We have a rental firm asking for a fixed-wing surveillance drone that it can hire out for watching fires, building sites and search areas, day and night. Hirers are rough on kit: it gets packed in a car by tired people, flown in showers and handed back dirty, so a broken section has to be swappable at the depot. They expect to take 100 a year. It carries their two stock cameras, one daylight and one thermal, each 21 mm square and 41 mm long with its lens, 50 g for the pair. These have to look ahead, straight down and out to both sides.

They want 90 minutes in the air, at about 110 W average, on 14.8 V because that's what their chargers do. Take-off weight 3.5 kg, span under 2 m, length under 1.6 m, and no packed section longer than 1.1 m. Two people should have it ready in ten minutes. There won't be a runway. It leaves on the elastic line they already own, which pulls up to 150 N through a ring of 3 mm wire. It has to come down in a clearing about 30 m across with 10 m trees round it, often onto stones, and the cameras must survive that.

Works cost should stay under €7,000 with the cameras left out. The maker is a small prototype workshop with no laminating room, and there's no money for moulds. The longest hollow shape it can make in one piece is about 700 mm. Tell me early if any of this doesn't add up, the weight especially.

The designer's answer:

## What a hire day asks of the airframe

- **Energy:** 110 W × 1.5 h = 165 Wh. Twelve 21700 cells, four in series and three in parallel, hold 14.8 V × 13 Ah = 192 Wh and weigh 1.05 kg.
- **Weight:** my estimate comes out near 4.2 kg, so loads are worked at that: 41 N in level flight, 206 N in a 5 g pull-up. That is 0.7 kg too much: can the rental firm accept it? Before release it must agree, or the aircraft must lose the excess.
- **Wing:** 1.80 × 0.245 m = 0.44 m². It stalls near √(2 × 41 / (1.225 × 0.44 × 1.2)) = 11 m/s.
- **Handling:** 50 N from a hand on the tailplane.

## Camera in front, propeller behind

| Choice | Taken | Loses, and why |
|---|---|---|
| Propeller | Pusher behind the wing | In the nose, its blades sweep across the forward view |
| Tail carrier | One low boom | Twin booms need a second tube and joint |
| Landing | Parachute and airbag | A 1:8 glide over 10 m trees needs 80 m; the clearing has 30 |
| Wing skin | 0.5 mm birch ply | About 0.75 m² weighs 0.26 kg; 0.8 mm nylon weighs 0.60 kg |
| Shells | Printed nylon | 37 different pieces at an assumed €5,000 a mould add €1,850 to each of the first 100 aircraft |

A pylon lifts the wing and the propeller shaft, so a 292 mm propeller passes 22 mm above the pod's tail. The battery sits close behind the nose to balance the motor.

## Down through the gap

A 1.4 m canopy has 1.54 m². With a drag coefficient of 1.5 the aircraft sinks at √(2 × 41 / (1.225 × 1.54 × 1.5)) = 5.4 m/s. The 160 mm airbag hangs from the floor, 51 mm above the belly; stopping in the other 109 mm gives 5.4² / 0.218 = 134 m/s², about 14 g. The 16 l bag needs about 2.3 s to fill, or 12 m of descent.

The bay lid hinges along its starboard edge; hinged at the front, the airstream would hold it shut. A servo's arm is itself the bolt, and two torsion springs throw the lid open. The riser runs from a bar behind the spar, round the tail and back to the bay, so the canopy opens behind the tailplane with its riser already above it.

## A wing in three and a tail that unplugs

Each outer panel slides onto a bent 14 × 1 mm tube. At 5 g it carries 206 × 0.30 × 0.27 m = 17 N·m; over 124 mm³ that is 135 MPa, half the yield of 6061-T6. A pin finds its funnel first, then a tongue enters and one M3 screw locks it.

The boom is 25 × 0.6 mm 7075-T6 and slides 76 mm over a plug with two sprung catches. The hand's 50 N, pushing sideways, acts 551 mm behind the carrier pin's hole, which lies in the boom's side: 27.6 N·m over about 250 mm³ is 110 MPa, or some 330 MPa at the hole's edge, against about 500 MPa yield. The tailplane's volume coefficient is 0.40; a shorter boom would need a larger tailplane.

## A ball round two cameras

The cameras stand side by side in a 50 mm box cradle inside an 83 mm ball. Pan turns about the fuselage axis, ±110° from straight down. Tilt runs from 10° past ahead to 20° aft of square. Both axes are direct drive, with no gears to strip.

In a 14 g landing about 0.35 kg of turning parts, 60 mm ahead of the pan bearings, gives 2.8 N·m. Over the bearings' 12 mm spacing that is 234 N each; with half of the 47 N load added, the front one carries 258 N, against roughly 0.7 kN static rating.

## Torque, axis by axis

Air loads are at 25 m/s (383 Pa), with a hinge-moment coefficient of 0.3 for ailerons and rudder.

| Axis | Needed, N·m | Rated at the joint, N·m |
|---|---|---|
| Aileron | 383 × 0.021 m² × 0.048 m × 0.3 = 0.12 | 0.21 |
| Rudder | 383 × 0.011 × 0.054 × 0.3 = 0.07 | 0.29 |
| Tailplane | 16 N × 10.5 mm = 0.17 | 0.35 |
| Pan, to 120°/s in 0.1 s | 0.35 kg × 0.042² × 21 = 0.01 | 0.05 |
| Tilt, likewise | 0.2 kg × 0.042² × 21 = 0.01 | 0.03 |

The motor gives 0.4 N·m at 10,000 rpm, 419 W. Climbing at 3 m/s takes 123 W in the air, about 246 W at the shaft at 50% efficiency, on top of cruise.

## Materials and what each process asks

| Pieces | Material | Process | Effect on shape |
|---|---|---|---|
| Pod, tail, control surfaces, tips, ball | PA12 | Powder printing | Pod and tail split on the centreline; powder holes in closed surfaces |
| Frames, decks, ribs | Birch plywood, 1.5–3 mm | Laser | Flat; frames and decks tab together |
| Wing skins | Birch ply, 0.5 mm | Laser, hot forming | Curved one way only |
| Leading edges | Spruce | Sawn moulding | Constant section |
| Spars, boom stub | Carbon tube | Bought | Straight |
| Boom | 7075-T6 | Sawn, milled | Slots for catches |
| Joiners | 6061-T6 | Bent, anodised | Anodised because they lie in carbon |
| Camera ring, housing, shaft, hubs, axles | 6061-T6 | Turned | Bearing seats bored in one chucking |
| Camera yoke | 5052-H32 | Laser, bent, milled | Axle seats bored after bending |
| Launch hook | Stainless 304 | Laser | Flat, 2 mm |

Motors, servos, radios, batteries, canopy, airbag and blower are bought; the rental firm supplies the cameras.

## Leads that connect themselves

The centre wing, both panels and the boom carry keyed plugs that mate as the sections go together. The wing's plug floats 1 mm sideways, so two dowels alone locate the wing. Battery current passes a 60 A fuse; wing servos, tail servos and parachute latch each have their own 6 V supply. Without a second source all of them would die with the battery or its fuse, and the canopy would stay shut. So a backup battery of 14.8 V, 0.3 Ah and 40 g lies on the floor behind the main pack and comes out through the same door; the main pack keeps it charged. It feeds only the flight controller with its radio and sensors, about 5 W, the blower, 5.4 W, and for a moment the latch. With 15% lost in the converters the first two take 12 W, so its 4.4 Wh last about 20 minutes; sinking from 120 m takes 22 s.

On backup power the flight controller opens the canopy in flight only: unplugging the pack on the ground mustn't throw the lid open. Flight begins with the launch line's pull and an airspeed of 11 m/s, and ends after 10 s at rest; on the ground the controller switches the backup off. This changeover is to be tested.

The camera harness runs through the hollow pan shaft.

## Build and depot service

The flight and power boards, the latch servo and the blower go onto the plywood chassis, which is bonded into one pod half before the other closes. The tail is closed over its skid and bonded to the boom. Wings are built rib by rib on their spars, then skinned.

At the depot the motor unscrews from behind, the camera head comes off with three screws and its plugs, and every control servo comes out without cutting.

## Against the brief

| Target | Verdict |
|---|---|
| 3.5 kg | **Missed:** about 4.0 kg of pieces, backup battery included, plus 0.2 kg of leads, paint and glue |
| 90 min at 110 W, 14.8 V | To be tested, and at risk: 192 / 110 = 1.75 h, but if 110 W belongs to 3.5 kg, 4.2 kg may take 145 W and leave about 80 min. Cruise power must be measured before release; at 145 W, 90 min takes 145 × 1.5 = 218 Wh, and more to carry the larger, heavier pack that this needs |
| Span, length | Met: 1.80 m of 2 m, 1.44 m of 1.6 m |
| Packed section under 1.1 m | Met: centre wing with joiners, 0.92 m |
| Camera fit and views | Met: 2 × 21 = 42 mm stands in the cradle's 46 mm, and the 41 mm length ends 0.5 mm short of the ball's wall. Down to either side takes 90° of the 110° pan; square to ahead takes 90° of tilt, which goes 10° further |
| Swappable sections | Met for panels (one screw each), centre wing (three bolts), tail (two catches) and camera head (three screws); a broken pod is exchanged whole, with the electronics inside it |
| Ready in ten minutes | To be tested; pressing the riser into 18 clips is the slow step |
| Launch line | 4 mm hook slot takes the ring. If glue fails, the pull acts 8 mm below two pegs 12 mm apart, so the front one sees √(150² + 100²) / (2 × 12.6 mm²) = 7 MPa. Launch to be tested |
| 30 m clearing, camera survival | To be tested |
| Showers | Open: foam seals the door and hatch, but two cooling inlets lead into the pod beside the motor controller, a 7.5 mm slit in the belly leads to the video transmitter's fan, and the model shows no coating on the boards. Boards and motor controller need coating; then to be tested |
| Hollow shapes under 700 mm | Met: pod, 599 mm |
| €7,000, 100 a year | Not costed: bought parts, printing and labour must be priced, and the workshop's hours for 100 aircraft counted, before an order is taken |

The excess weight is the price of nylon and plywood without moulds. The balance point, estimated at 33% of chord, lies at the rear end of my 25–33% range, so nothing heavy may be added aft. It must be measured on the first finished aircraft; any further aft, and the nose needs ballast, which adds to the excess. Ailerons and rudder keep an estimated 0.6° of play. The model still has the 192 Wh pack and the excess weight.

design.py (build123d, millimetres) builds the pieces and their assembly, and ends with product, the parts list, where each made piece names the folder of its shop programs. Its other words: bodies: what moves as one, the first standing still; joins: how the copies of a body hold; joints: a tree, each at 0 in the pose drawn; after: joints that move first; loose: taken away before the rest moves; stops: copies that meet at the end of a range; loops: pins that close a linkage; springs: their two ends; cables: drawn only; order: each copy with the way it comes from, and how far; show: about six seconds of the product at work; in_place: wound, tied or threaded where it sits; yearly: how many are made in a year; spec: the ratings, loads, sizes and flows of such a product; aside: pushed off its place meanwhile; drives: what moves each axis; tools: tool points with their payload; balances: it walks, flies, swims or balances. Part 1 of 4:

FILE: design.py
import math
from bisect import bisect
from functools import cache
from itertools import accumulate

from build123d import *


# ---------------------------------------------------------------- main sizes
SPAN, LENGTH = 1800, 1440
BELLY_Z, NOSE_Z, SEAT_Z, MOTOR_Z, BOOM_Z = 33, 137, 243, 236, 53
WALL, THIN, TIP_WALL = 1.1, 0.9, 0.8
BOND, SEAM, LAND_DEPTH = 0.1, 0.4, 3.2  # glue line; gap round doors and covers; glue land where the pod's halves meet
PLY, DECK, RIB = 2, 3, 1.5  # frames; decks that take screws; the wing's ribs and webs

# Lofted bodies, as rows: station, half width, low, high, fullness above and below, widest line
POD_FRONT, POD_END = 124, 714  # pod, boom and tail are separate, to fit the printer
POD = [(POD_FRONT, 45, 92, 182, 2, 2, NOSE_Z), (150, 47, 68, 184, 2, 2.6, 137), (166, 48, 52, 185, 2, 3.2, 137), (186, 49, 36, 185, 2, 4.2, 137),
       (215, 49, BELLY_Z, 186, 2, 6, 137), (330, 49, BELLY_Z, 187, 2, 6, 137), (420, 48, BELLY_Z, 187, 2, 6, 137), (490, 43, BELLY_Z, 186, 2, 5, 134),
       (525, 36, BELLY_Z, 180, 2.2, 4.4, 122), (552, 28, BELLY_Z, 158, 2.4, 3.8, 102), (575, 23, BELLY_Z, 108, 2.4, 3.2, 72), (597, 20, 34, 71, 2.2, 2.6, 52),
       (625, 18, 35, 68, 2, 2.2, 51), (670, 16, 37, 68, 2, 2, 52), (POD_END, 14, 39, 67, 2, 2, BOOM_Z)]
CHIN = [(58, 40, 129, 262, 2, 1.8, 205), (68, 42, 127, 264, 2, 1.8, 204), (90, 43, 127, 264, 2, 1.8, 202), (122, 43, 128, 264, 2, 1.8, 200)]  # stacked up Z
PYLON = [(150, 43, 270, 546, 2.2, 2.5, 390), (168, 41, 280, 552, 2.3, 2.5, 390), (182, 36, 290, 556, 2.4, 2.5, 390), (197, 33, 296, 560, 2.6, 2.5, 390),
         (222, 31, 300, 561, 3, 2.5, 390), (238, 31, 306, 561, 3, 2.5, 390), (250, 31, 315, 561, 3, 2.5, 390)]  # stacked up Z
NACELLE = [(440, 18, 208, 238, 2, 2, 226), (480, 33, 198, 244, 2.6, 2, 230), (521, 39, 192, 250, 2.8, 2, 233), (539, 39, 191, 262, 2.4, 2, 234),
           (564, 39, 191, 270, 2.1, 2, 235), (594, 38, 196, 275, 2, 2, MOTOR_Z), (604, 35, 201, 271, 2, 2, MOTOR_Z), (612, 28, 208, 264, 2, 2, MOTOR_Z)]
TAIL_FRONT, TAIL_END = 1035, 1392
TAIL_CONE = [(TAIL_FRONT, 14, 39, 67, 2, 2, BOOM_Z), (1090, 16, 34, 69, 2, 2, 52), (1140, 16, 31, 71, 2, 2.2, 51), (1220, 14, 33, 72, 2, 2.4, 52),
             (1320, 11, 35, 74, 2.4, 2.6, 54), (1360, 10, 36, 72, 2.6, 2.6, 54), (1380, 8, 40, 65, 2.4, 2.4, 52), (TAIL_END, 4, 46, 56, 2, 2, 51)]
PYLON_BLEND, NACELLE_BLEND, CHIN_BLEND, FIN_BLEND = 20, 8, 5, 6  # radii where the bodies run into each other
UPRIGHT = Plane(origin=(0, 0, 0), x_dir=(0, 0, 1), z_dir=(1, 0, 0))

# Pod
COLLAR_X, COLLAR_D, COLLAR_BORE = 115, 80, 74  # nose spigot
RING_SCREW_X, RING_SINK, RING_SCREW_ANGLES = 119.5, 6.9, (155, 275, 35)  # about X, from starboard toward the top
FLOOR_Z, TRAY_Z, FRONT_FRAME_X, REAR_FRAME_X, FIREWALL_X = 84, 132, 336, 496, 566
PLATE_Z = SEAT_Z - WALL - BOND - DECK  # underside of the wing seat
TAB, STOP_TAB, TAB_PLAY = 14, 30, 0.2
# Openings on the starboard side: along X, up Z, and for each screw x, z, its head's seat and the way to the edge
DOOR = (138, 353), (89, 174), [(146, 127, 49.6, 180), (345, 114, 49.6, 0)]
AVIONICS_HATCH = (361, 465), (103, 173), [(369, 146, 48.6, 180), (457, 146, 45.8, 0)]
HATCH_PAD, SEAT_WINDOW = 7.6, (410, 66, 42)  # from a lug to the screw's head; station, length and width of the wing seat's window
LAP, REBATE, LIP_DEPTH, GASKET = 3.5, 2.5, 3.5, (3, 2)  # the lip behind both covers, its face and back under the skin, and its foam tape, squeezed by 30%
BATTERY, BATTERY_X, BATTERY_Y = (105, 60, 75), 153, 6  # twelve 21700 cells stand in three rows, close behind the nose for the balance and clear of the leads along the port wall
BATTERY_PLAY, STRAP_W, STRAP_PITCH = 1, 20, 66  # its play between the front and rear stops; its straps
BACKUP, BACKUP_X = (20, 50, 24), 275  # behind the battery; opens the canopy if that fails in flight
VIDEO_SCREWS, VIDEO_Y = [(x, z) for x in (229, 261) for z in (108, 157)], 40
HEAT_SINK, COOLER, COOLER_AT = (40, 5, 10), (30, 30, 7), (206, -47.2, 127)  # on the transmitter: side, height, fins; the fan that blows along them
FLOOR_VENTS = [(175, -35, 16, 10), (231, -36, 24, 12)]  # they lead the air of the belly's slit to that fan
RADIO_SCREWS, RADIO_Y = [(409, 179), (409, 217)], 27
TIE_BARS, TIE_Y, PAD = [(476, TRAY_Z - 3), (491, 61)], 36, 2.5
TIE_D, TIE_TAP = 5, 6.5
DUCT = [(418, 2.5), (445, 5), (462, 10), (497, 10)]  # cooling inlet: station, half height
DUCT_Z, DUCT_LIP_Y, DUCT_THROAT_Y = 199, 33, 25
STUB_AT, PITOT_AT, PITOT_L, CAP_AT = (281, -28, 181), (272, 0, 218), 39, (160, -46, 142)
STATIC_AT, STATIC_TUBE, STATIC_TEE_Y = (250, 48.7, 80), (2, 8), -31  # a flush port in each straight flank, joined so that sideslip cancels
SWITCH_AT = (362, 32, 215)
HOOK_PEGS, HOOK_HOLE, HOOK_SLOT = [(144, 64), (156, 64)], 4.2, 1  # the hook's rear hole is a slot, which takes up the error in their pitch
PEG_D, PEG_L, PEG_PLAY, PEG_BOSS = 3, 3, 0.2, 8  # pegs that line up the halves along their seam
PEG_SLOT = 2  # the first peg locates; the others have this travel in slots that point at it, as the halves shrink unequally
POD_PEGS = [(275, 181), (150, 180), (215, 180), (180, 47), (510, 39), (555, 39), (548, 164), (563, 120)]
STACK_X, STACK_PITCH = 404, 30.5  # autopilot near the balance point
STACK = [(STACK_X + i * STACK_PITCH / 2, j * STACK_PITCH / 2) for i in (-1, 1) for j in (-1, 1)]
FLIGHT_BOARD, POWER_BOARD, GIMBAL_BOARD_D, BOARD_T, BOARD_HOLE = (72, 54), (92, 62), 62, 1.6, 3.2
FLIGHT_PORTS = {"power": (-31, 12.5), "gimbal": (-31, -6), "airspeed": (-31, -17), "wing": (0, 23), "switch": (18, 23), "radio": (0, -23),
                "tail": (30, -17), "motor": (30, -1), "latch": (30, 8), "trigger": (30, 17)}  # from the board's middle
POWER_PORTS = {"in +": (-40, -4), "in -": (-40, 6), "out +": (40, -4), "out -": (40, 6), "autopilot": (-31, -25), "gimbal": (-31, 24), "blower": (15, 27), "trigger": (15, -27), "backup": (-40, -16)}
GIMBAL_PORTS = {"supply": (-23, -7), "data": (-23, 7), "video": (0, -25), "pan": (24, 0), "tilt": (23, -9), "head": (0, 24)}
POWER_PLUG_AT, WING_PLUG_X = (FRONT_FRAME_X, 35, 141), 465  # the XT60 stands in the door's opening, behind the battery
WING_PLUG, PLUG_FOAM, SOCKET_BACK = (30, 14), 3, 11  # blind-mate plug; the foam round it; its socket's shoulder in the wing
PLUG_FLANGE, PLUG_FLOAT, KEEPER = (42, 26, 2), 1, (3, 1.5)  # the flange floats sideways only, between the wing seat and a keeper: rim, floor

# Parachute bay
SLIT_X, LID_X, LID_Z = 202, (209.5, 480), 58
LID_GUIDE_AT = (218, -48.4, LID_Z)
# The lid hinges along its starboard edge, so that the airstream can't hold it shut
HINGE_X, HINGE_Y, LID_OPEN, LUG_X, LEAF_Y = (317, 417), 52, 170, (16, 20.5), -4.3  # lugs and the lid's leaf lie about each hinge; the springs press evenly about the catch
SPRING_WIRE, SPRING_R, SPRING_TURNS, SPRING_PITCH, SPRING_LEG = 1.1, 3, 21.5, 1.35, 12
LATCH_X, LATCH_Y, LATCH_SWING = 352, -24, 70
LID_RIBS, LID_LIP = [(258, 1), (306, 2), (LATCH_X, 3), (399, 2), (440, 1)], 3  # station and thickness, stoutest at the catch and the springs' pads; the lip's height
CANOPY, CANOPY_R, CANOPY_X, CANOPY_Z, CANOPY_DROP = (215, 72, 33), 12, 347, 39, 135  # packed
AIRBAG, AIRBAG_AT, BLOWER, BLOWER_AT, BLOWER_PITCH = (174, 56, 10), (407, 11), (40, 40, 28), (472, 10), 32
# The riser lies in pull-out clips on the starboard side: aft above the tailplane, round the tail's end and forward to the bay.
# So the canopy, which leaves below the tailplane, opens behind it with its riser above it. Clips: x, z, lean of the cord
RISER_D, RISER_Y, RISER_CLIP, GUARD = 2.5, 48, (3, 1.9, 1), (14, 20, 5)  # a clip's length, mouth and jaws; the trailing edge's guard: width, reach, bead
UPPER_CLIPS = [(540, 135, 75), (572, 76, 50), (620, 58, 0), (703, 58, 0), (1046, 58, 0), (1090, 59, 0), (1150, 61, 0), (1245, 65, -3), (1345, 69, 0)]
LOWER_CLIPS = [(1345, 39, 180), (1245, 39, 180), (1150, 39, 180), (1090, 43, 180), (1046, 46, 180), (703, 46, 180), (600, 44, 180), (500, 52, 180)]

# Wing: a flat bottom, then arcs (radius, angle) round the nose and over the top, 10.5% thick
WING_X, CHORD, SKIN, JOINT_Y, DIHEDRAL = 318, 245, 0.5, 360, 7
FLAT_FROM, LAND, RUN_OUT = 37.1, 0.6, 65.9
NOSE_STRIP, NOSE_EDGE = 7, 3  # depth of the solid leading edge, and which edge of the outline it forms; its seams are filled
FOIL_ARCS = [(180, 10.5), (4.5, 129.5), (42, 25), (180, 15.5), (590, 11)]
CENTRE_HALF, PANEL, TIP, PANEL_GAP = 354, 506, 38, 0.2  # half of the centre skin; outer skin, tip and joint gap along the panel
TIP_ROWS = [(0, 0, 1, 1), (16, 1, 0.985, 0.98), (28, 4, 0.955, 0.86), (35, 9, 0.91, 0.6), (TIP, 16, 0.85, 0.3)]  # station, set-back, share of chord and of depth
SPAR_AT, SPAR_D, SPAR_BORE = (72, 13), 16, 14.2
JOINER_D, JOINER_WALL, JOINER_LEG, JOINER_R = 14, 1, 100, 80
CENTRE_RIBS, HINGE_RIBS = range(74, 310, 39), (30, 58)
OUTER_RIBS = (86, 160, 203, 245, 288, 330, 373, 415, 458)
RIB_BAYS, RIB_CAP, RIB_CORNER = [(12, 33), (37, 59), (85, 108), (112, 134), (138, 160), (164, 183)], 2.5, 2.5  # a rib's windows along the chord, the strip that they leave under each skin, their corners
BLOCK_HOLES = [(100, 13, 17), (123, 12, 15), (145, 10.5, 12), (166, 9, 9)]  # in the wing block's sides: aft, up, diameter
LOCATOR_AT, LOCATOR_L, LOCK_X, PANEL_PLUG_AT = (175, 8), 32, 45, (116, 12)
FRONT_BOLT, REAR_BOLT, BOLT_Y, FRONT_SEAT_Z, REAR_SEAT_Z = 27, 202, 28, 24.2, 12
WING_BOLTS = [(FRONT_BOLT, 0), (REAR_BOLT, -BOLT_Y), (REAR_BOLT, BOLT_Y)]
WING_DOWELS, DOWEL_HOLE = [(50, -16), (168, -16)], 6.2  # ahead of the plug and behind it
ANCHOR_AT, ANCHOR_D, ANCHOR_CHEEK = (87, 18.5), 5, (4, 7)  # the canopy pulls above the balance point, so the aircraft hangs upright
CUP, CUP_Z = (20, 12.5, 8), (12.2, 13.3, 26.8)  # a closed cup round the anchor keeps rain out of the wing: outside, hollow; underside, floor, rim
AILERON_FROM, AILERON_AT, AILERON_R, LIP_X, WEB_X = 60, (197, 5.4), 5.1, 194, 188
AILERON_LUG, AILERON_GAP, HINGE_ROD = 283, 2, (-3.3, 512.7)  # along the panel; the lug locates the aileron, the gaps let it grow
RECEIVER_X, RECEIVER = 110, (36, 36, 10)
AILERON_SERVO, AILERON_HORN = (128, 123, 6.8), 17  # shaft: aft, along the panel, up
COVER_X, COVER_HALF = (97, 153), 35
COVER_SCREWS = [(x, y) for x in (101, 149) for y in (-31, 31)]
SERVO_PLUG, BAY_PLUG_AT = (8, 4, 8), (124, 26, 8)  # where the servo's plug meets its socket, in the bay

# Boom and tail
BOOM_D, BOOM_WALL, BOOM_END, PLUG_X = 25, 0.6, 1070, (676, 790)
KEY_X, KEY, KEY_ANGLE = (722, 754), (13, 4), 192  # the two catches that release the boom
TONGUE, CATCH_R, NOTCH = (20, 6, 10.2), 12.65, (24, 4)  # a catch's root, width and underside; its top; the clocking notches, opposite
TAIL_PLUG, CARRIER_X, CARRIER_PIN = (14, 7, 10), (790.6, 807.6), (804, 3, 6)  # the tail's plug
STUB_X, STUB_D, STUB_BORE, BULKHEAD_X = (571, 778), 18, 16, 573  # carries the boom's root into the pod
FIN_TOP, FIN_TE, RUDDER_X, RUDDER_Z, RUDDER_R = 286, 1331, 1277, 85, (6.6, 5)
FIN = [(58, 1072, 21), (70, 1091, 21), (84, 1104, 21), (150, 1142, 19), (220, 1182, 15), (FIN_TOP, 1220, 11)]  # height, leading edge, thickness
FIN_RIBS, RUDDER_LUGS, HINGE_WIRE = (165, 225), (150, 255), 1.5
RUDDER_SERVO, RUDDER_HORN = (1192, 0, 118), 20
FIN_HATCH, FIN_SCREW_Y = ((1148, 1218), (73, 124), [(1155, 118), (1211, 92)]), 3  # on the starboard side
FIN_PLUGS = [(1181, -4, 82.5), (1181, -4, 73.5)]  # of the rudder's servo and the tailplane's, behind the hatch
TAIL_PEGS, TAIL_LAND = [(1195, 38), (1110, 38), (1335, 41), (1384, 52), (1129, 112), (1191, 221), (1264, 280)], 2.8
STAB_X, STAB_Z, STAB_DROOP, STAB_SHAFT, STAB_SCREW_Y = 1355, 52, 5, (6, 150), -68
DRIVE_PIN_X, DRIVE_PIN, STAB_THROW = 22, (3, 60), 20  # ties the halves together through slots in the tail cone, clear of the riser
STAB = [(11.5, -28, 85, 11), (230, 2, 82, 8), (238, 6, 80, 6.4), (242, 14, 76, 3.6)]  # station, leading and trailing edge from the shaft, thickness
ELEVATOR_SERVO, STAB_HORN = (1300, 22.5, 53), 24  # in the tail cone's starboard side
SKID = [(1216, 36), (1224, 22), (1238, 8), (1262, 0), (1282, 5), (1290, 18), (1290, 38)]
SKID_SCREW = (1232, 43)

# Servos: case length, width, depth under the lugs, and the arm's length
TAIL_SERVO, WING_SERVO = (33, 15, 21, 16), (27, 10, 20, 14)
LEAD_NOTCH = (4.5, 4)  # at a corner of a servo's pocket, beside the lug's screw: its lead goes in through it
ARM_Z, CLEVIS, PIN_D, EYE_PLAY = 9.5, 16, 2, 0.03  # the eyes of horns and arms are reamed
EYE = PIN_D + EYE_PLAY
HINGE_PLAY = 0.05  # in the drilled bearings of ailerons and rudder

# Motor and propeller
COWL_X, MOUNT_T, MOUNT_PCD, MOUNT_HUB = FIREWALL_X + DECK, 2.5, 54, 34
MOTOR_X, MOTOR_D, MOTOR_L, MOTOR_PCD = COWL_X + MOUNT_T, 42, 37, 25
PROP_X, PROP_R, PIVOT_R, PROP_TURN, BLADE_FOLD = 625, 146, 20, 175, 20
PROP_YOKE, BLADE_ROOT = (50, 14, 12), (8, 9)
BLADE = [(9, 7.6, 7.5, 40, 0), (16, 11, 6.5, 40, 0), (30, 21, 4, 33, 1), (50, 27, 3, 25, 1), (75, 19, 2.4, 19, -3), (102, 13, 1.8, 15, -4), (118, 8, 1.4, 13, -3), (PROP_R - PIVOT_R, 4, 1, 12.5, -2)]  # from the pivot, chord, thickness, pitch angle, sweep
COWL_SCREWS = [(30 * math.cos(math.radians(a)), 30 * math.sin(math.radians(a))) for a in (90, -10, 190)]
MOUNT_NUT, COWL_NUT = (3, 4, 9), (2, 3, 6)  # pronged tee nuts: thread, barrel, flange
MOTOR_PLUG, MOTOR_PLUG_Z = (21, 8), -30  # in the firewall under the motor

# Camera head; its pieces lie about the middle of the ball
HEAD_R, TILT_X, RING_X, RING_D, HEAD_WALL = 42, 42, 110, 88, 1.2
BALL_HALF, BALL_FACE, LENS_X, DIMPLE_AT = 27, 34.5, 12.5, (-37.5, -7, 17)  # windows
BALL_R, BALL_GAP, VIEW_NOTCH = HEAD_R - 0.4, 0.7, (42, 15)  # the notch lets the rear lens look out and aft
YOKE_IN, YOKE_T, YOKE_W, YOKE_X, YOKE_FACE = 28, 3, 37, 51.5, (18, 30.5)  # the arms' ends are faced after bending
CRADLE, CRADLE_SEAT = (50, 38, 28, 2), 14  # width, length, height, wall; bore for the hubs
HUB_PCD, AXLE_PCD, SHAFT_PCD, HOUSING_PCD = 32.6, 29, 25.5, 51
SHELL_SCREWS = [(y, z) for y in (-32, 32) for z in (-10, 10)]
PAN_RANGE, TILT_RANGE, STOP_R = (-200, 20), (-20, 100), 37
PAN_STOPS, TILT_STOPS = (-60, 60), (88, -168)  # pins and pegs that meet a little past the travel

# Turned pieces, as outlines (radius, along the axis): the outside upward, then the bore downward but for the ring
NOSE_RING = [(43.6, 0), (44, 0.4), (44, 13.4), (43.6, 13.8)], [(40.6, 13.8), (40.1, 13.3), (40.1, 4.5), (16.5, 4.5), (16, 4), (16, 1.5), (42.5, 1.5), (42.5, 0)]
PAN_HOUSING = [(15.5, 0), (15.97, 0.5), (15.97, 13.5), (29, 13.5), (29, 16.5), (22, 16.5), (22, 27.5), (21.5, 28)], [(20.5, 28), (20, 27.5), (20, 17), (14, 17), (13.515, 16.5), (13.515, 1), (12.5, 1), (12.5, 0)]
PAN_SHAFT = [(6.6, 0), (6.9, 0.3), (6.9, 2), (15.5, 2), (15.5, 5.5), (11, 5.5), (11, 7.5), (10, 7.5), (10, 29.5), (9.2, 29.5), (9.2, 31.5), (10, 31.5), (10, 37.8), (9.3, 38.5), (7, 38.5), (7, 41.2), (6.7, 41.5)], [(5, 41.5), (5, 0)]
OUTER_SPACER = [(13.45, 0), (13.45, 8)], [(12.3, 8), (12.3, 0)]
INNER_SPACER = [(11.1, 0), (11.1, 8)], [(10.05, 8), (10.05, 0)]
TILT_HUB = [(6.65, 0), (6.95, 0.3), (6.95, 1.8), (18.5, 1.8), (18.5, 12.5), (18.2, 12.8)], [(14.3, 12.8), (14, 12.5), (14, 6.8), (12, 6.8), (12, 6.3), (5.3, 6.3), (5.015, 6), (5.015, 2.3), (4.3, 2.3), (4.3, 0)]
TILT_AXLE = [(2.2, 0), (2.495, 0.3), (2.495, 5.3), (3.7, 5.3), (4, 5.6), (4, 10.3), (6, 10.3), (6, 14), (11.7, 14), (11.985, 14.3), (11.985, 16.5), (17, 16.5), (17, 18.5)], [(1.6, 18.5), (1.6, 0)]
PROP_DRIVER = [(6.5, 0), (6.5, 8.5), (8, 8.5), (8, 10.5)], [(2.55, 10.5), (2.55, 0)]
TAIL_BUSH = [(3.7, 0), (4, 0.3), (4, 5), (5.5, 5), (5.5, 6)], [(3.015, 6), (3.015, 0)]
SHAFT_THREAD = (20, 1, 31.5, 38.5)  # M20 x 1 for the lock nut, from, to
PAN_MAGNET, ENCODER_R = (22, 14, 3), 12  # the encoder lies on the board's front face, just outside the ring's rim


# ---------------------------------------------------------------- shapes
def way(angle):
    return Vector(math.cos(math.radians(angle)), math.sin(math.radians(angle)))


def oval(x, half, low, high, above, below, mid):
    """A section across X: two superellipses that meet at the widest line."""
    edges = []
    for rise, power in ((high - mid, above), (low - mid, below)):
        turns = [k * math.pi / 400 for k in range(401)]
        fine = [Vector(x, half * math.copysign(abs(math.cos(t)) ** (2 / power), math.cos(t)), mid + rise * (math.sin(t) ** (2 / power) if 0 < k < 400 else 0)) for k, t in enumerate(turns)]
        run = [0, *accumulate((b - a).length for a, b in zip(fine, fine[1:]))]
        spots = [(bisect(run, s := run[-1] * k / 14) - 1, s) for k in range(1, 14)]
        points = [fine[0], *(fine[i] + (fine[i + 1] - fine[i]) * ((s - run[i]) / (run[i + 1] - run[i])) for i, s in spots), fine[-1]]
        ends = [Vector(0, 0, sign * rise).normalized() * (run[-1] / 14) for sign in (1, -1)]
        edges.append(Edge.make_spline(points, ends, parameters=list(range(15)), scale=False))
    return Wire(edges)


def even(rows, count):
    """Rows at even steps, on curves that pass through the given ones and never overshoot them."""
    steps = [math.hypot(b[0] - a[0], max(abs(v - u) for u, v in zip(a[1:4], b[1:4]))) for a, b in zip(rows, rows[1:])]
    rates = [[(v - u) / h for u, v in zip(a, b)] for a, b, h in zip(rows, rows[1:], steps)]
    slopes = [rates[0], *([2 * p * q / (p + q) if p * q > 0 else 0 for p, q in zip(a, b)] for a, b in zip(rates, rates[1:])), rates[-1]]
    out = []
    for i in range(count):
        s, k = i * sum(steps) / (count - 1), 0
        while k < len(steps) - 1 and s > steps[k]:
            s, k = s - steps[k], k + 1
        t, h = s / steps[k], steps[k]
        out.append([(1 + 2 * t) * (1 - t) ** 2 * a + t * (1 - t) ** 2 * h * p + t * t * (3 - 2 * t) * b + t * t * (t - 1) * h * q for a, b, p, q in zip(rows[k], rows[k + 1], slopes[k], slopes[k + 1])])
    return out


def lofted(rows, wall=0, count=12, at=Plane.XY, ends=(0, 0)):
    """A smooth solid through rows. With a wall, the room inside it, whose ends lie further in (+) or out (-)."""
    rows = even(rows, count)
    inner = []
    for k, row in enumerate(rows):
        a, b = rows[max(k - 1, 0)], rows[min(k + 1, count - 1)]
        side, low, high = (wall * math.hypot(1, (b[i] - a[i]) / (b[0] - a[0])) for i in (1, 2, 3))
        inner.append([row[0], row[1] - side, row[2] + low, row[3] - high, *row[4:]])
    inner[0][0] += ends[0]
    inner[-1][0] -= ends[1]
    return Solid.make_loft([at * oval(*row) for row in inner])


def blended(body, other, radius):
    """Two bodies as one, with a fillet along the crease between them."""
    both = body.fuse(other)
    return both.fillet(radius, [edge for edge in new_edges(body, other, combined=both) if edge.length > 10])


def block(x0, x1, y0, y1, z0, z1):
    return Solid.make_box(abs(x1 - x0), abs(y1 - y0), abs(z1 - z0), Plane((min(x0, x1), min(y0, y1), min(z0, z1))))


def rod(d, start, end):
    start, end = Vector(start), Vector(end)
    return Solid.make_cylinder(d / 2, (end - start).length, Plane(start, z_dir=end - start))


def foil_edges(inset=0):
    """The wing's outline in XY from the lower trailing edge round to the upper one, and its last point."""
    at, heading = Vector(FLAT_FROM, inset), 180
    edges = [Edge.make_line((CHORD, inset), at)]
    for k, (radius, angle) in enumerate(FOIL_ARCS):
        end = at + way(heading - angle / 2) * 2 * (radius - inset) * math.sin(math.radians(angle / 2))
        edges.append(Edge.make_tangent_arc(at, way(heading), end))
        heading -= angle
        at = end + way(heading) * (LAND if k < len(FOIL_ARCS) - 1 else RUN_OUT)
        edges.append(Edge.make_line(end, at))
    return edges, at


def foil(inset=0):
    """The wing's section in XY; inset, it ends where it is 1.2 deep."""
    edges, end = foil_edges(inset)
    if inset > 0:
        slope = way(180 - sum(angle for _, angle in FOIL_ARCS))
        end += slope * ((inset + 1.2 - end.Y) / slope.Y)
        edges = [Edge.make_line((end.X, inset), (FLAT_FROM, inset)), *edges[1:-1], Edge.make_line(edges[-1] @ 0, end)]
    return Face(Wire([*edges, Edge.make_line(end, edges[0] @ 0)]))


def streamline(front, rear, thick, wall=0):
    """A symmetric section in XY with a blunt trailing edge; with a wall, the room inside it."""
    depth = lambda t: 5 * (thick - 0.5) * (0.2969 * t**0.5 - 0.126 * t - 0.3516 * t**2 + 0.2843 * t**3 - 0.1036 * t**4) + 0.6 * t**0.7
    last = max(k / 200 for k in range(201) if depth(k / 200) - wall >= 0.55)
    side = []
    for k in range(1, 11):
        t = last * (1 - math.cos(k * math.pi / 20))
        lean = math.atan2(depth(t) - depth(t * 0.99), t * 0.01 * (rear - front))
        side.append((front + t * (rear - front) + wall * math.sin(lean), depth(t) - wall * math.cos(lean)))
    if wall:
        side = [(x + 0.8 * wall * 0.5**k, max(y, 0.3 * (k + 1)) if k < 3 else y) for k, (x, y) in enumerate(side)]
    points = [*side[::-1], (front + 2 * wall, 0), *[(x, -y) for x, y in side]]
    return Wire([Edge.make_spline([Vector(p) for p in points], parameters=list(range(21))), Edge.make_line(points[-1], points[0])])


def spanwise(y):
    """The plane of a section at that span station: its x is aft, its y up."""
    return Plane(origin=(0, y, 0), x_dir=(1, 0, 0), z_dir=(0, -1, 0))


def wing_prism(y0, y1, inset=0):
    return Solid.extrude(spanwise(y0) * foil(inset), (0, y1 - y0, 0))


def fin_body(wall=0):
    rows = even([(z, x, t, 0) for z, x, t in FIN], 12)
    rows[-1][0] -= wall
    return Solid.make_loft([Pos(0, 0, z) * streamline(x, FIN_TE, t, wall) for z, x, t, _ in rows])


def stab_body(wall=0):
    rows = STAB[:-1] if wall else STAB
    return Solid.make_loft([spanwise(y + wall * (k == 0)) * streamline(a, b, t, wall) for k, (y, a, b, t) in enumerate(rows)], ruled=True)


def tip_body(wall=0):
    wires = []
    for y, back, chord, depth in even(TIP_ROWS, 9)[:-1 if wall else None]:
        squeeze = Matrix([[chord, 0, 0, back], [0, depth, 0, 6 * (1 - depth)], [0, 0, 1, 0], [0, 0, 0, 1]])
        wires.append(spanwise(y) * foil(wall * (2 - depth) / depth).outer_wire().transform_geometry(squeeze))
    return Solid.make_loft(wires)


def turned(outline):
    """A piece revolved about Z from its outside and its bore."""
    with BuildPart() as piece:
        with BuildSketch(Plane.XZ):
            Polygon(*outline[0], *outline[1], align=None)
        revolve(axis=Axis.Z)
    return piece.part


def ring(outer, inner, low, high):
    return turned(([(outer / 2, low), (outer / 2, high)], [(inner / 2, high), (inner / 2, low)]))


def circle_of(diameter, count, start=45):
    return [way(start + 360 * k / count) * diameter / 2 for k in range(count)]


def across(d, x, z, y0, y1):
    """A cylinder along Y."""
    return rod(d, (x, y0, z), (x, y1, z))


def upright(d, x, y, z0, z1):
    return rod(d, (x, y, z0), (x, y, z1))


def slab(outline, y0, y1):
    """An outline of (x, z) points drawn out along Y."""
    return Solid.extrude(Face(Wire.make_polygon([(x, y0, z) for x, z in outline])), (0, y1 - y0, 0))


def profile(outline, x0, x1):
    """An outline of (y, z) points drawn out along X."""
    return Solid.extrude(Face(Wire.make_polygon([(x0, y, z) for y, z in outline])), (x1 - x0, 0, 0))


def facing(at, out, x_dir=None):
    """The place of a piece whose own Z points that way."""
    return Plane(origin=Vector(at), z_dir=Vector(out), x_dir=x_dir).location


def cut_through(solid, plane):
    """The solid's section on a plane, as a face in XY."""
    face = max((solid & (plane * Face.make_rect(4000, 4000))).faces(), key=lambda f: f.area)
    return plane.to_local_coords(face)


def either(piece, side):
    """The starboard piece (1), or its mirror image for port (-1)."""
    return piece if side > 0 else piece.mirror(Plane.XZ)


def peg_bosses(places):
    return [across(PEG_BOSS, x, z, -PEG_L - 1.2, 2) for x, z in places]


def pegged_half(shell, side, places):
    """The starboard half with its pegs (1), or the port half with a round socket for the first and slots for the others."""
    (x0, z0), *others = places
    with BuildPart() as half:
        add(shell, clean=False)
        add(block(0, LENGTH, 0, side * 80, 0, 300), clean=False, mode=Mode.INTERSECT)
        if side > 0:
            add([facing((x, 1, z), PORT) * dowel(PEG_D, PEG_L + 1) for x, z in places], clean=False)
        else:
            with BuildSketch(spanwise(1)):
                with Locations((x0, z0)):
                    Circle((PEG_D + PEG_PLAY) / 2)
                for x, z in others:
                    with Locations((x, z)):
                        SlotCenterToCenter(PEG_SLOT, PEG_D + PEG_PLAY, rotation=math.degrees(math.atan2(z - z0, x - x0)))
            extrude(amount=1 + PEG_L + PEG_PLAY, dir=PORT, clean=False, mode=Mode.SUBTRACT)
    return half.part


# ---------------------------------------------------------------- frames of reference
SIDES = (-1, 1)  # port, starboard
UP, DOWN, AFT, FORE, PORT, STARBOARD = (0, 0, 1), (0, 0, -1), (1, 0, 0), (-1, 0, 0), (0, -1, 0), (0, 1, 0)
CENTRE = Pos(WING_X, 0, SEAT_Z)
OUTER = {s: Pos(WING_X, s * JOINT_Y, SEAT_Z) * Rot(s * DIHEDRAL, 0, 0) for s in SIDES}
STAB_AT = Pos(STAB_X, 0, STAB_Z) * Rot(0, STAB_DROOP, 0)
HEAD = Pos(TILT_X, 0, NOSE_Z)
HINGES = [Pos(x, HINGE_Y, LID_Z) for x in HINGE_X]
PROP = Pos(PROP_X, 0, MOTOR_Z) * Rot(PROP_TURN, 0, 0) * Plane.YZ.location


def spot(place, x=0, y=0, z=0):
    return (place * Pos(x, y, z)).position


def toward(place, x, y, z):
    return spot(place, x, y, z) - spot(place)


def on_axis(x, z=NOSE_Z):
    """A round piece that stands aft from that station."""
    return Pos(x, 0, z) * Plane.YZ.location


# The pins of each linkage: on the servo's arm and on the horn
ELEVATOR_LEAN = STAB_DROOP * STAB_HORN / TAIL_SERVO[3]  # of the servo's arm, which stands upright when the tailplane is level
ELEVATOR_LINK = spot(Pos(ELEVATOR_SERVO) * Rot(0, ELEVATOR_LEAN, 0), z=TAIL_SERVO[3]), spot(STAB_AT, 0, ELEVATOR_SERVO[1], STAB_HORN)
RUDDER_LINK = Vector(RUDDER_SERVO) - Vector(0, TAIL_SERVO[3], 0), Vector(RUDDER_X, -RUDDER_HORN, RUDDER_SERVO[2])
AILERON_LINK = {s: (spot(OUTER[s], AILERON_SERVO[0], s * AILERON_SERVO[1], AILERON_SERVO[2] - WING_SERVO[3]), spot(OUTER[s], AILERON_AT[0], s * AILERON_SERVO[1], AILERON_AT[1] - AILERON_HORN)) for s in SIDES}


def lug_holes(servo):
    """Where a servo's two screws lie along its case, from the shaft."""
    length, width = servo[:2]
    return width / 2 - length - 3, width / 2 + 3


# ---------------------------------------------------------------- pod
@cache
def nacelle(wall=0):
    return lofted(NACELLE, wall, 16, ends=(wall, -1 if wall else 0))


@cache
def pod_body(wall=0):
    """Pod, chin, pylon and nacelle as one solid; with a wall, the room inside."""
    body = blended(lofted(POD, wall, 40, ends=(2 * bool(wall), 0)), lofted(PYLON, wall, 9, UPRIGHT), PYLON_BLEND + wall)
    chin = lofted(CHIN, wall, 6, UPRIGHT, (wall, 0))
    return body.fuse(chin, nacelle(wall)) if wall else blended(blended(body, chin, CHIN_BLEND), nacelle(), NACELLE_BLEND)


def duct(side, grow=0):
    """The flush cooling inlet: a widening ramp that ends in an opening; grown, the walls behind the ramp."""
    rows = [(x - grow * (k == 0), half + grow) for k, (x, half) in enumerate(DUCT[:-1] if grow else DUCT)]
    plan = slab([*[(x, DUCT_Z + h) for x, h in rows], *[(x, DUCT_Z - h) for x, h in rows[::-1]]], 0, side * 50)
    start, throat = DUCT[0][0], DUCT[-2][0]
    ramp = [(start - 5, DUCT_LIP_Y - grow), (throat, DUCT_THROAT_Y - grow), (throat, 20), (520, 20), (520, 60), (start - 5, 60)]
    return plan & Solid.extrude(Face(Wire.make_polygon([(x, side * y, 150) for x, y in ramp])), (0, 0, 100))


def hinged(points, angle):
    """Points (y, z) about the lid's hinge, turned as the lid opens."""
    return [(p.Y, p.Z) for p in (spot(Rot(angle, 0, 0), 0, y, z) for y, z in points)]


def spring_seat(end):
    """About a hinge: the pad that a spring's leg bears on, the pod's (1) or the lid's, and the notch that leads to it."""
    x, face = end * SPRING_PITCH * SPRING_TURNS / 2, end * (SPRING_R + SPRING_WIRE / 2)
    pad = profile([(-SPRING_LEG - 0.5, face), (-SPRING_LEG - 0.5, face + end * 1.5), (-7, face + end * 5.4), (-7, face)], x - 3, x + 3)
    return pad, block(x - 1.2, x + 1.2, -SPRING_LEG - 1, 0, -end, face)


SIDE_SCREWS = [(x, -VIDEO_Y, z) for x, z in VIDEO_SCREWS] + [(x, -RADIO_Y, z) for x, z in RADIO_SCREWS] + [(x, s * TIE_Y, z) for s in SIDES for x, z in TIE_BARS]
RING_SCREWS = [Pos(RING_SCREW_X, 0, NOSE_Z) * Rot(a - 90, 0, 0) for a in RING_SCREW_ANGLES]
HATCHES, HATCH_SCREWS = (DOOR, AVIONICS_HATCH), [*DOOR[2], *AVIONICS_HATCH[2]]
STATIC_PORTS = [facing((STATIC_AT[0], s * STATIC_AT[1], STATIC_AT[2]), (0, -s, 0)) for s in SIDES]
SEAT_HOLES = [(WING_X + x, y) for x, y in WING_BOLTS], [(WING_X + x, y) for x, y in WING_DOWELS]


@cache
def pod_room():
    """The hollow of the pod, less the lands, pads and bosses that stand in it."""
    with BuildPart() as room:
        add(pod_body(WALL), clean=False)
        add(block(170, PLUG_X[0] + 5, -2.5, 2.5, 0, 186).cut(lofted(POD, LAND_DEPTH, 40), block(278, 552, -5, 5, 148, 200)), clean=False, mode=Mode.SUBTRACT)  # glue land along the seam
        add([block(290, FIREWALL_X - BOND, -60, 60, SEAT_Z - WALL, 300),  # deck under the wing
             block(PLUG_X[0], 800, -40, 40, 0, 100), block(BULKHEAD_X, BULKHEAD_X + 3, -40, 40, 0, 130),  # boom socket, and the stub's bulkhead
             *[duct(s, WALL) for s in SIDES], *[hatch_lug(*at, 30) for at in HATCH_SCREWS], *peg_bosses(POD_PEGS),
             *[opening(hatch, -1).cut(pod_body(LIP_DEPTH)) for hatch in HATCHES],  # lips behind the covers
             *[across(8, x, z, y, math.copysign(60, y)) for x, y, z in SIDE_SCREWS], *[at * upright(5, 0, 0, -5, 4.5) for at in STATIC_PORTS],
             facing(COOLER_AT, PORT, AFT) * Pos(0, 0, BOND) * unit(*COOLER),  # flat for the cooling fan
             *[at * block(-LUG_X[1], LUG_X[1], -8.5, 0, 0, FLOOR_Z - LID_Z - BOND) for at in HINGES],  # backing of the lid's hinges, bonded under the floor
             block(*DOOR[0], 44, 60, FLOOR_Z - 4, FLOOR_Z - BOND),  # sill between door and bay, bonded under the floor
             block(135, 165, -5, 5, 50, 70), rod(9, (290, 0, PITOT_AT[2]), (PITOT_AT[0] + PITOT_L, 0, PITOT_AT[2]))], clean=False, mode=Mode.SUBTRACT)  # hook and pitot bosses
    return room.part


def hatch_lug(x, z, seat, angle, rise=0):
    """Reaches into an opening from beyond its edge."""
    return Pos(x, seat - HATCH_PAD, z) * Rot(0, -angle, 0) * block(-5, 12, -6, rise, -6, 6)


def opening(hatch, gap=0, inner=10):
    (x0, x1), (z0, z1), _ = hatch
    return block(x0 + gap, x1 - gap, inner, 60, z0 + gap, z1 - gap)


def hinge_lug(end):
    """About a hinge: it carries the pin, and the lid's leaf meets its horn when open."""
    x0, x1 = (end * x for x in LUG_X)
    return profile([(0, 0), *hinged([(LEAF_Y, -2), (LEAF_Y, -9)], LID_OPEN), (-7, 14), (-7, 0)], x0, x1).fuse(rod(7, (x0, 0, 0), (x1, 0, 0)))


@cache
def clip_place(x, z, lean):
    """On the starboard side of the pod or the tail: its Z points out, its X along the riser."""
    at, out = (pod_body() if x < POD_END else tail_cone()).find_intersection_points(Axis((x, 80, z), PORT))[0]
    along = Vector(AFT).rotate(Axis.Y, lean)
    return facing(at, out, along - out * along.dot(out))


CORD_Z = RISER_D / 2 + 0.4  # the riser's middle above the skin


def riser_clip():
    """Two jaws that let the cord go when the pilot chute pulls."""
    length, mouth, jaw = RISER_CLIP
    with BuildPart() as clip:
        with BuildSketch(Plane.YZ):
            with Locations((0, -0.6)):
                Rectangle(RISER_D + 2 * jaw, CORD_Z + 0.6, align=(Align.CENTER, Align.MIN))
            with Locations((0, CORD_Z)):
                Circle(RISER_D / 2 + jaw)
                Circle(RISER_D / 2 + BOND, mode=Mode.SUBTRACT)
                Rectangle(mouth, 2 * RISER_D, align=(Align.CENTER, Align.MIN), mode=Mode.SUBTRACT)
        extrude(amount=length / 2, both=True)
    return clip.part


def riser_clips(front, rear):
    clip = riser_clip()
    return [clip_place(*at) * clip for at in (*UPPER_CLIPS, *LOWER_CLIPS) if front < at[0] < rear]


@cache
def pod_shell():
    """Both halves as one."""
    collar = turned(([(COLLAR_D / 2 - 0.6, 0), (COLLAR_D / 2, 0.6), (COLLAR_D / 2, 10)], [(10, 10), (10, 0)]))
    nut = circle_of(MOUNT_PCD, 4)[0]
    saddle = CENTRE * wing_prism(-60, 60).fuse(block(0, CHORD + 0.8, -60, 60, 8, 60), block(200, CHORD + 0.8, -60, 60, 0, 9))
    with BuildPart() as shell:
        add(pod_body(), clean=False)
        add(pod_room(), clean=False, mode=Mode.SUBTRACT)
        # openings: cowl, wing, ducts, door and hatches, parachute bay
        add([block(COWL_X, 640, -60, 60, 180, 300), saddle, *[duct(s) for s in SIDES],
             *[opening(hatch, LAP).cut(*[hatch_lug(*at) for at in hatch[2]]) for hatch in HATCHES],
             block(SLIT_X, LID_X[1] + 1.2, -60, 60, 0, LID_Z)], clean=False, mode=Mode.SUBTRACT)
        add([opening(hatch).cut(pod_body(REBATE)) for hatch in HATCHES], clean=False, mode=Mode.SUBTRACT)
        # nose collar, blanking cap, hinge lugs, spring seats, antenna and switch pads, the riser's clips
        add([on_axis(COLLAR_X) * collar, facing(CAP_AT, PORT) * turned(([(4.5, 0), (4.5, 1.8), (3.5, 2.8)], [(0, 2.8), (0, 0)])),
             *[at * piece for at in HINGES for piece in (hinge_lug(-1), hinge_lug(1), spring_seat(1)[0])], upright(13, *STUB_AT[:2], STUB_AT[2] - 9, STUB_AT[2]),
             across(15, SWITCH_AT[0], SWITCH_AT[2], SWITCH_AT[1] - 4, SWITCH_AT[1]), *riser_clips(0, POD_END)], clean=False)
        # holes
        add([(on_axis(100) * upright(COLLAR_BORE, 0, 0, 0, 28)).cut(*[p * block(-10, 10, -4.5, 4.5, 34, 40) for p in RING_SCREWS]),  # it leaves a boss round each insert
             *[p * upright(4, 0, 0, 30, 45) for p in RING_SCREWS], *[across(4, x, z, seat - 15, seat) for x, z, seat, _ in HATCH_SCREWS],
             *[at * hole for at in HINGES for hole in (rod(3.3, (-25, 0, 0), (25, 0, 0)), spring_seat(1)[1])],
             upright(6.5, *STUB_AT[:2], 160, 190), across(7.2, SWITCH_AT[0], SWITCH_AT[2], 20, 60), rod(4.2, PITOT_AT, (315, 0, PITOT_AT[2])), *[at * upright(STATIC_TUBE[0] + BOND, 0, 0, -2, 6) for at in STATIC_PORTS],
             *[across(2.9, x, z, y * 0.9, y * 1.2).fuse(across(5.6, x, z, y + math.copysign(PAD, y), math.copysign(60, y))) for x, y, z in SIDE_SCREWS],
             *[upright(d, x, y, 230, 260) for d, holes in zip((5.5, 6.2), SEAT_HOLES) for x, y in holes], Pos(WING_PLUG_X, 0, 235) * unit(WING_PLUG[1] + PLUG_FOAM, WING_PLUG[0] + PLUG_FOAM, 15, radius=1),
             *[on_axis(FIREWALL_X, MOTOR_Z) * room for room in (upright(COWL_NUT[2] + 0.4, *COWL_SCREWS[0], -5, 1), Pos(0, nut.Y, -5) * unit(2 * nut.X + MOUNT_NUT[2] + 0.4, MOUNT_NUT[2] + 0.4, 6, radius=4))],  # room for the nuts
             on_axis(PLUG_X[0], BOOM_Z) * upright(BOOM_D - 2 * BOOM_WALL, 0, 0, 2, 50).fuse(upright(STUB_D + 2 * BOND, 0, 0, STUB_X[0] - PLUG_X[0], 3)), plug_spline(BOND),
             block(137.8, 162.2, -1.1, 1.1, 45, 68.2).cut(*[across(4, x, z, -2, 2) for x, z in HOOK_PEGS])], clean=False, mode=Mode.SUBTRACT)
    return shell.part


def make_pod_port():
    return pegged_half(pod_shell(), -1, POD_PEGS)


def make_pod_starboard():
    return pegged_half(pod_shell(), 1, POD_PEGS)


def pod_skin(region):
    """The bare wall within a region."""
    return (pod_body() & region).cut(pod_body(WALL))


def hatch_cover(hatch, ribs):
    """Its ribs hold the edges that are far from the screws down on the gasket."""
    with BuildPart() as cover:
        add(pod_skin(opening(hatch, SEAM)))
        add([across(8.4, x, z, seat - HATCH_PAD, seat) for x, z, seat, _ in hatch[2]])
        add([pod_body(REBATE - GASKET[1]) & rib for rib in ribs])
        add([across(3.4, x, z, 10, 60) for x, z, _, _ in hatch[2]], mode=Mode.SUBTRACT)
    return cover.part


def make_battery_door():
    low = DOOR[1][0] + LAP + 1
    return hatch_cover(DOOR, [block(160, FRONT_FRAME_X - 3, 38, 60, low, low + 1)])


def make_avionics_hatch():
    return hatch_cover(AVIONICS_HATCH, [block(x - 0.5, x + 0.5, seat - 6, 60, AVIONICS_HATCH[1][0] + LAP + 1, z) for x, z, seat, _ in AVIONICS_HATCH[2]])


def make_bay_lid():
    edge, lip, head = LID_Z - SEAM, FLOOR_Z - ARM_Z + 1.2, FLOOR_Z - 0.3  # the catch's lip lies on the servo's arm, and its head meets the floor in a belly landing
    tip, throat = LATCH_Y - WING_SERVO[3] + 3, LATCH_Y - WING_SERVO[3] - 3.5
    (front, rear), mouth = LID_X, Plane.XY.offset(LID_Z)
    knuckle = lambda x0, x1: profile([(0, -SEAM), (2, -2.5), (LEAF_Y, -9), (LEAF_Y - 1, -SEAM)], x0, x1).fuse(rod(7, (x0, 0, 0), (x1, 0, 0)))
    leaf = [block(-25, 25, -9, LEAF_Y, -9, -SEAM), *[knuckle(end * (LUG_X[1] + 0.5), end * 25) for end in SIDES], spring_seat(-1)[0]]
    rim = block(front, rear, -60, -30, LID_Z - 3, edge)
    cradle = Pos(CANOPY_X, 0, CANOPY_Z) * packed((CANOPY[0] + 20, CANOPY[1] + 2, 60), CANOPY_R)
    with BuildPart() as lid:
        add(pod_body() & block(front, rear, -60, 60, 0, edge))
        hollow = pod_body(WALL) & block(front + WALL, rear - WALL, -60, 60, 0, LID_Z)  # between its end walls
        add(hollow.cut(rim.cut(pod_body(REBATE)), *[block(x - t / 2, x + t / 2, -60, 60, 0, 70).cut(cradle) for x, t in LID_RIBS]), mode=Mode.SUBTRACT)  # rim and cross ribs
        with BuildSketch(Plane.XY.offset(edge - 1)):  # a lip inside the pod's port wall locates the free edge
            add(cut_through(pod_body(WALL + SEAM), mouth))
            add(cut_through(pod_body(REBATE - BOND), mouth), mode=Mode.SUBTRACT)
            with Locations((front + 2, 0)):
                Rectangle(rear - front - 4, 60, align=(Align.MIN, Align.MAX), mode=Mode.INTERSECT)
        extrude(amount=1 + SEAM + LID_LIP)
        add([block(228, 470, -14, 14, BELLY_Z - 0.2, BELLY_Z + 0.7), Pos(LID_GUIDE_AT) * block(-7, 7, 0, 2, -5, -SEAM)])  # flats for the wear strip and the guide
        add([at * piece for at in HINGES for piece in leaf])
        add(profile([(-42.2, 44), (-44.8, 50), (-46.3, edge), (-45.3, edge), (-43.7, lip), (-41.8, head), (tip, head), (tip, lip), (throat, lip), (throat, 46)], LATCH_X - 4, LATCH_X + 4))  # catch
        add([at * hole for at in HINGES for hole in (rod(3 + BOND, (-26, 0, 0), (26, 0, 0)), spring_seat(-1)[1])], mode=Mode.SUBTRACT)
        add(block(rear - 9, rear + 1, 30, 60, LID_Z - 9, LID_Z), mode=Mode.SUBTRACT)  # for the riser
    return lid.part


def make_lid_guide():
    with BuildPart() as guide:
        with BuildSketch():
            SlotOverall(18, 9)
        extrude(amount=2.4)
        fillet(guide.edges().group_by(Axis.Z)[-1], 1.2)
    return guide.part


def make_wear_strip():
    with BuildPart() as strip:
        with BuildSketch():
            RectangleRounded(240, 27, 6)
        extrude(amount=0.8)
    return strip.part


def make_lid_spring():
    """Wound about Z; both legs point along -Y."""
    with BuildPart() as spring:
        with BuildLine():
            coil = Helix(SPRING_PITCH, SPRING_PITCH * SPRING_TURNS, SPRING_R)
        with BuildSketch(Plane(coil @ 0, z_dir=way(90))):
            Circle(SPRING_WIRE / 2)
        sweep(path=coil, is_frenet=True)
        for end in (coil @ 0, coil @ 1):
            extrude(spring.faces().filter_by(GeomType.PLANE).sort_by_distance(end)[0], amount=SPRING_LEG, dir=way(-90))
    return spring.part


def make_launch_hook():
    with BuildPart() as hook:
        with BuildSketch():
            Polygon((138, 68), (138, 57), (147, 51), (156, 51), (156, 53.5), (148, 54), (148, 58), (162, 58), (162, 68), align=None)
            with Locations(HOOK_PEGS[0]):
                Circle(HOOK_HOLE / 2, mode=Mode.SUBTRACT)
            with Locations(HOOK_PEGS[1]):
                SlotCenterToCenter(HOOK_SLOT, HOOK_HOLE, mode=Mode.SUBTRACT)
        extrude(amount=2)
    return hook.part

def make_cowl():
    with BuildPart() as cowl:
        add(nacelle() & block(COWL_X + SEAM, 640, -60, 60, 180, 300))
        room = nacelle(WALL).cut(*[Pos(0, 0, MOTOR_Z) * Rot(math.degrees(math.atan2(z, y)), 0, 0) * block(560, COWL_X + 2.5, 26, 45, -4, 4) for y, z in COWL_SCREWS])
        add(room, mode=Mode.SUBTRACT)
        add([on_axis(COWL_X, MOTOR_Z) * upright(7, y, z, 0, 1) for y, z in COWL_SCREWS])
        add([on_axis(COWL_X, MOTOR_Z) * upright(d, y, z, low, 60) for y, z in COWL_SCREWS for d, low in ((2.5, -1), (6, 2.5))], mode=Mode.SUBTRACT)
    return cowl.part


def make_hood():
    """The nacelle's front, on top of the wing."""
    with BuildPart() as hood:
        add(nacelle() & block(WING_X + REAR_BOLT + 9, WING_X + CHORD, -60, 60, SEAT_Z + 1, 300))
        add(nacelle(WALL) & block(WING_X + REAR_BOLT + 14, 600, -60, 60, 200, 300), mode=Mode.SUBTRACT)
        add(CENTRE * wing_prism(-60, 60, -BOND), mode=Mode.SUBTRACT)
    return hood.part


# ---------------------------------------------------------------- frames and decks
def frame_outline(plane, wall=WALL):
    return cut_through(pod_body(wall + 0.15), plane)


FLOOR_TABS, SEAT_TABS, TRAY_TABS = (-24, 24), (-12, 12), (-20, 20)
BATTERY_MID, BATTERY_END, BATTERY_PORT = BATTERY_X + BATTERY[0] / 2, BATTERY_X + BATTERY[0], BATTERY_Y - BATTERY[1] / 2
END_STOPS_X, STRAP_X = (BATTERY_X - DECK - 0.1, BATTERY_END + BATTERY_PLAY), [BATTERY_MID + s * STRAP_PITCH / 2 for s in SIDES]
BLOWER_SCREWS = [(BLOWER_AT[0] + s * BLOWER_PITCH / 2, BLOWER_AT[1] + s * BLOWER_PITCH / 2) for s in SIDES]
LATCH_LEAD_AT = (LATCH_X + WING_SERVO[0] - WING_SERVO[1] / 2, LATCH_Y + WING_SERVO[1] / 2 - 1)


def make_floor():
    with BuildPart() as floor:
        with BuildSketch():
            add(frame_outline(Plane.XY.offset(FLOOR_Z)))
            with Locations((144, 0)):
                Rectangle(REAR_FRAME_X - 144, 120, align=(Align.MIN, Align.CENTER), mode=Mode.INTERSECT)
            with Locations(*[(REAR_FRAME_X, y) for y in FLOOR_TABS]):
                Rectangle(2 * PLY, TAB)
            with Locations(*[(FRONT_FRAME_X + PLY / 2, y) for y in FLOOR_TABS]):
                Rectangle(PLY + TAB_PLAY, TAB + TAB_PLAY, mode=Mode.SUBTRACT)
            with Locations(*[(x + DECK / 2, BATTERY_Y) for x in END_STOPS_X]):
                Rectangle(DECK + TAB_PLAY, STOP_TAB + TAB_PLAY, mode=Mode.SUBTRACT)
            with Locations((BATTERY_MID, BATTERY_PORT - DECK / 2 - 0.1)):
                Rectangle(STOP_TAB + TAB_PLAY, DECK + TAB_PLAY, mode=Mode.SUBTRACT)
            with Locations(*[(x, BATTERY_Y + s * (BATTERY[1] / 2 + 1)) for x in STRAP_X for s in SIDES]):
                SlotOverall(STRAP_W + 5, 3, mode=Mode.SUBTRACT)
            for x, y, length, width in ((BATTERY_MID, 8, 32, 44), (309, 0, 40, 64), (371, 13, 50, 42), (424, 3, 42, 58), *FLOOR_VENTS):
                with Locations((x, y)):
                    RectangleRounded(length, width, min(8, width / 3), mode=Mode.SUBTRACT)
            with Locations(BLOWER_AT):
                Circle(BLOWER[0] / 2 - 1, mode=Mode.SUBTRACT)
            with Locations(*BLOWER_SCREWS):
                Circle(1.7, mode=Mode.SUBTRACT)
            with Locations((STATIC_AT[0], STATIC_TEE_Y)):
                Circle(STATIC_TUBE[0] / 2 + BOND, mode=Mode.SUBTRACT)
            with Locations((LATCH_X + WING_SERVO[0] / 2 - WING_SERVO[1] / 2, LATCH_Y)):
                Rectangle(WING_SERVO[0] + 0.4, WING_SERVO[1] + 0.4, mode=Mode.SUBTRACT)
            with Locations((LATCH_LEAD_AT[0], LATCH_LEAD_AT[1] + 0.7)):
                RectangleRounded(2 * LEAD_NOTCH[0], LEAD_NOTCH[1], 1, mode=Mode.SUBTRACT)
            with Locations(*[(LATCH_X - h, LATCH_Y) for h in lug_holes(WING_SERVO)]):
                Circle(1.1, mode=Mode.SUBTRACT)
        extrude(amount=DECK)
    return floor.part


def make_battery_stop():
    with BuildPart() as stop:
        with BuildSketch():
            Polygon((-STOP_TAB / 2, 0), (STOP_TAB / 2, 0), (STOP_TAB / 2, DECK), (19, DECK), (15, 17), (-15, 17), (-19, DECK), (-STOP_TAB / 2, DECK), align=None)
        extrude(amount=DECK)
    return stop.part


def make_front_frame():
    with BuildPart() as frame:
        with BuildSketch():
            add(frame_outline(Plane.YZ.offset(FRONT_FRAME_X)))
            with Locations((0, DOOR[1][1] + 1.5)):  # it stands back from the door's lips
                Rectangle(60, 120, align=(Align.MIN, Align.MAX), mode=Mode.SUBTRACT)
            add(frame_outline(Plane.YZ.offset(FRONT_FRAME_X), LIP_DEPTH + 0.3))
            with Locations((0, FLOOR_Z + DECK)):
                Rectangle(120, PLATE_Z - FLOOR_Z - DECK, align=(Align.CENTER, Align.MIN), mode=Mode.INTERSECT)
            with Locations(*[(y, FLOOR_Z + DECK) for y in FLOOR_TABS], *[(y, PLATE_Z) for y in SEAT_TABS]):
                Rectangle(TAB, 2 * DECK - 0.4)
            with Locations(*[(y, TRAY_Z + PLY / 2) for y in TRAY_TABS]):
                Rectangle(TAB + TAB_PLAY, PLY + TAB_PLAY, mode=Mode.SUBTRACT)
            with Locations((0, 109)):
                RectangleRounded(76, 28, 8, mode=Mode.SUBTRACT)
            with Locations((-6, 154)):
                RectangleRounded(60, 24, 8, mode=Mode.SUBTRACT)
            with Locations((0, 192)):
                SlotOverall(26, 12, mode=Mode.SUBTRACT)
            with Locations(POWER_PLUG_AT[1:]):
                Rectangle(8.2, 16.2, mode=Mode.SUBTRACT)
        extrude(amount=PLY)
    return frame.part


def make_rear_frame():
    with BuildPart() as frame:
        with BuildSketch():
            add(frame_outline(Plane.YZ.offset(REAR_FRAME_X + PLY)))
            add(frame_outline(Plane.YZ.offset(REAR_FRAME_X)), mode=Mode.INTERSECT)
            with Locations((0, BELLY_Z + 4)):
                Rectangle(120, PLATE_Z - BELLY_Z - 4, align=(Align.CENTER, Align.MIN), mode=Mode.INTERSECT)
            with Locations(*[(y, PLATE_Z) for y in SEAT_TABS]):
                Rectangle(TAB, 2 * DECK - 0.4)
            with Locations(*[(y, TRAY_Z + PLY / 2) for y in TRAY_TABS]):
                Rectangle(TAB + TAB_PLAY, PLY + TAB_PLAY, mode=Mode.SUBTRACT)
            with Locations(*[(y, FLOOR_Z + DECK / 2) for y in FLOOR_TABS]):
                Rectangle(TAB + TAB_PLAY, DECK + TAB_PLAY, mode=Mode.SUBTRACT)
            with Locations((0, 109)):
                RectangleRounded(56, 28, 8, mode=Mode.SUBTRACT)
            with Locations((0, 226)):
                SlotOverall(40, 14, mode=Mode.SUBTRACT)
            with Locations((0, 61)):
                RectangleRounded(52, 26, 8, mode=Mode.SUBTRACT)
        extrude(amount=PLY)
    return frame.part


def make_avionics_tray():
    length = REAR_FRAME_X - FRONT_FRAME_X - PLY
    with BuildPart() as tray:
        with BuildSketch():
            with Locations((FRONT_FRAME_X + PLY + length / 2, 0)):
                Rectangle(length, 58)
                with Locations(*[(0, y) for y in TRAY_TABS]):
                    Rectangle(length + 2 * PLY, TAB)
            with Locations(*STACK):
                Circle(1.7, mode=Mode.SUBTRACT)
            with Locations((STACK_X, 0)):
                Circle(11, mode=Mode.SUBTRACT)
            with Locations((361, 0), (455, 0)):
                RectangleRounded(28, 47, 6, mode=Mode.SUBTRACT)
        extrude(amount=PLY)
    return tray.part


def make_wing_seat():
    with BuildPart() as seat:
        with BuildSketch():
            add(frame_outline(Plane.XY.offset(PLATE_Z + DECK)))
            with Locations((326, 0)):
                Rectangle(FIREWALL_X - 326 - BOND, 120, align=(Align.MIN, Align.CENTER), mode=Mode.INTERSECT)
            with Locations(*[(x + PLY / 2, y) for x in (FRONT_FRAME_X, REAR_FRAME_X) for y in SEAT_TABS]):
                Rectangle(PLY + TAB_PLAY, TAB + TAB_PLAY, mode=Mode.SUBTRACT)
            for d, holes in zip((6.9, 6.3), SEAT_HOLES):
                with Locations(*holes):
                    Circle(d / 2, mode=Mode.SUBTRACT)
            with Locations((WING_PLUG_X, 0)):
                Rectangle(WING_PLUG[1] + 2 * PLUG_FOAM, WING_PLUG[0] + 2 * PLUG_FOAM, mode=Mode.SUBTRACT)
            with Locations((SEAT_WINDOW[0], 0)):
                RectangleRounded(*SEAT_WINDOW[1:], 8, mode=Mode.SUBTRACT)
            with Locations((FIREWALL_X, 0)):
                RectangleRounded(70, 36, 8, mode=Mode.SUBTRACT)
        extrude(amount=DECK)
    return seat.part


def make_connector_mount():
    """A foam frame that centres the wing's plug and seals round it; it gives, so that the dowels alone locate the wing."""
    length, width = WING_PLUG
    with BuildPart() as mount:
        with BuildSketch():
            RectangleRounded(width + 2 * PLUG_FOAM, length + 2 * PLUG_FOAM, 1)
            RectangleRounded(width, length, 0.5, mode=Mode.SUBTRACT)
        extrude(amount=DECK)
    return mount.part


def make_plug_keeper():
    """Bonded under the wing seat. The plug's flange bears on it as the wing goes on, and on the seat as it comes off."""
    (length, width, thick), (rim, floor) = PLUG_FLANGE, KEEPER
    pocket = width + 2 * PLUG_FLOAT, length + 2 * PLUG_FLOAT
    with BuildPart() as keeper:
        with BuildSketch():
            RectangleRounded(pocket[0] + 2 * rim, pocket[1] + 2 * rim, rim)
            Rectangle(WING_PLUG[1] + 2 * PLUG_FLOAT, WING_PLUG[0] + 2 * PLUG_FLOAT, mode=Mode.SUBTRACT)
        extrude(amount=-(thick + 2 * BOND + floor))
        with BuildSketch():
            RectangleRounded(*pocket, 1)
        extrude(amount=-(thick + 2 * BOND), mode=Mode.SUBTRACT)
    return keeper.part


def make_nut_pad():
    return ring(13.6, 6.5, 0, DECK)
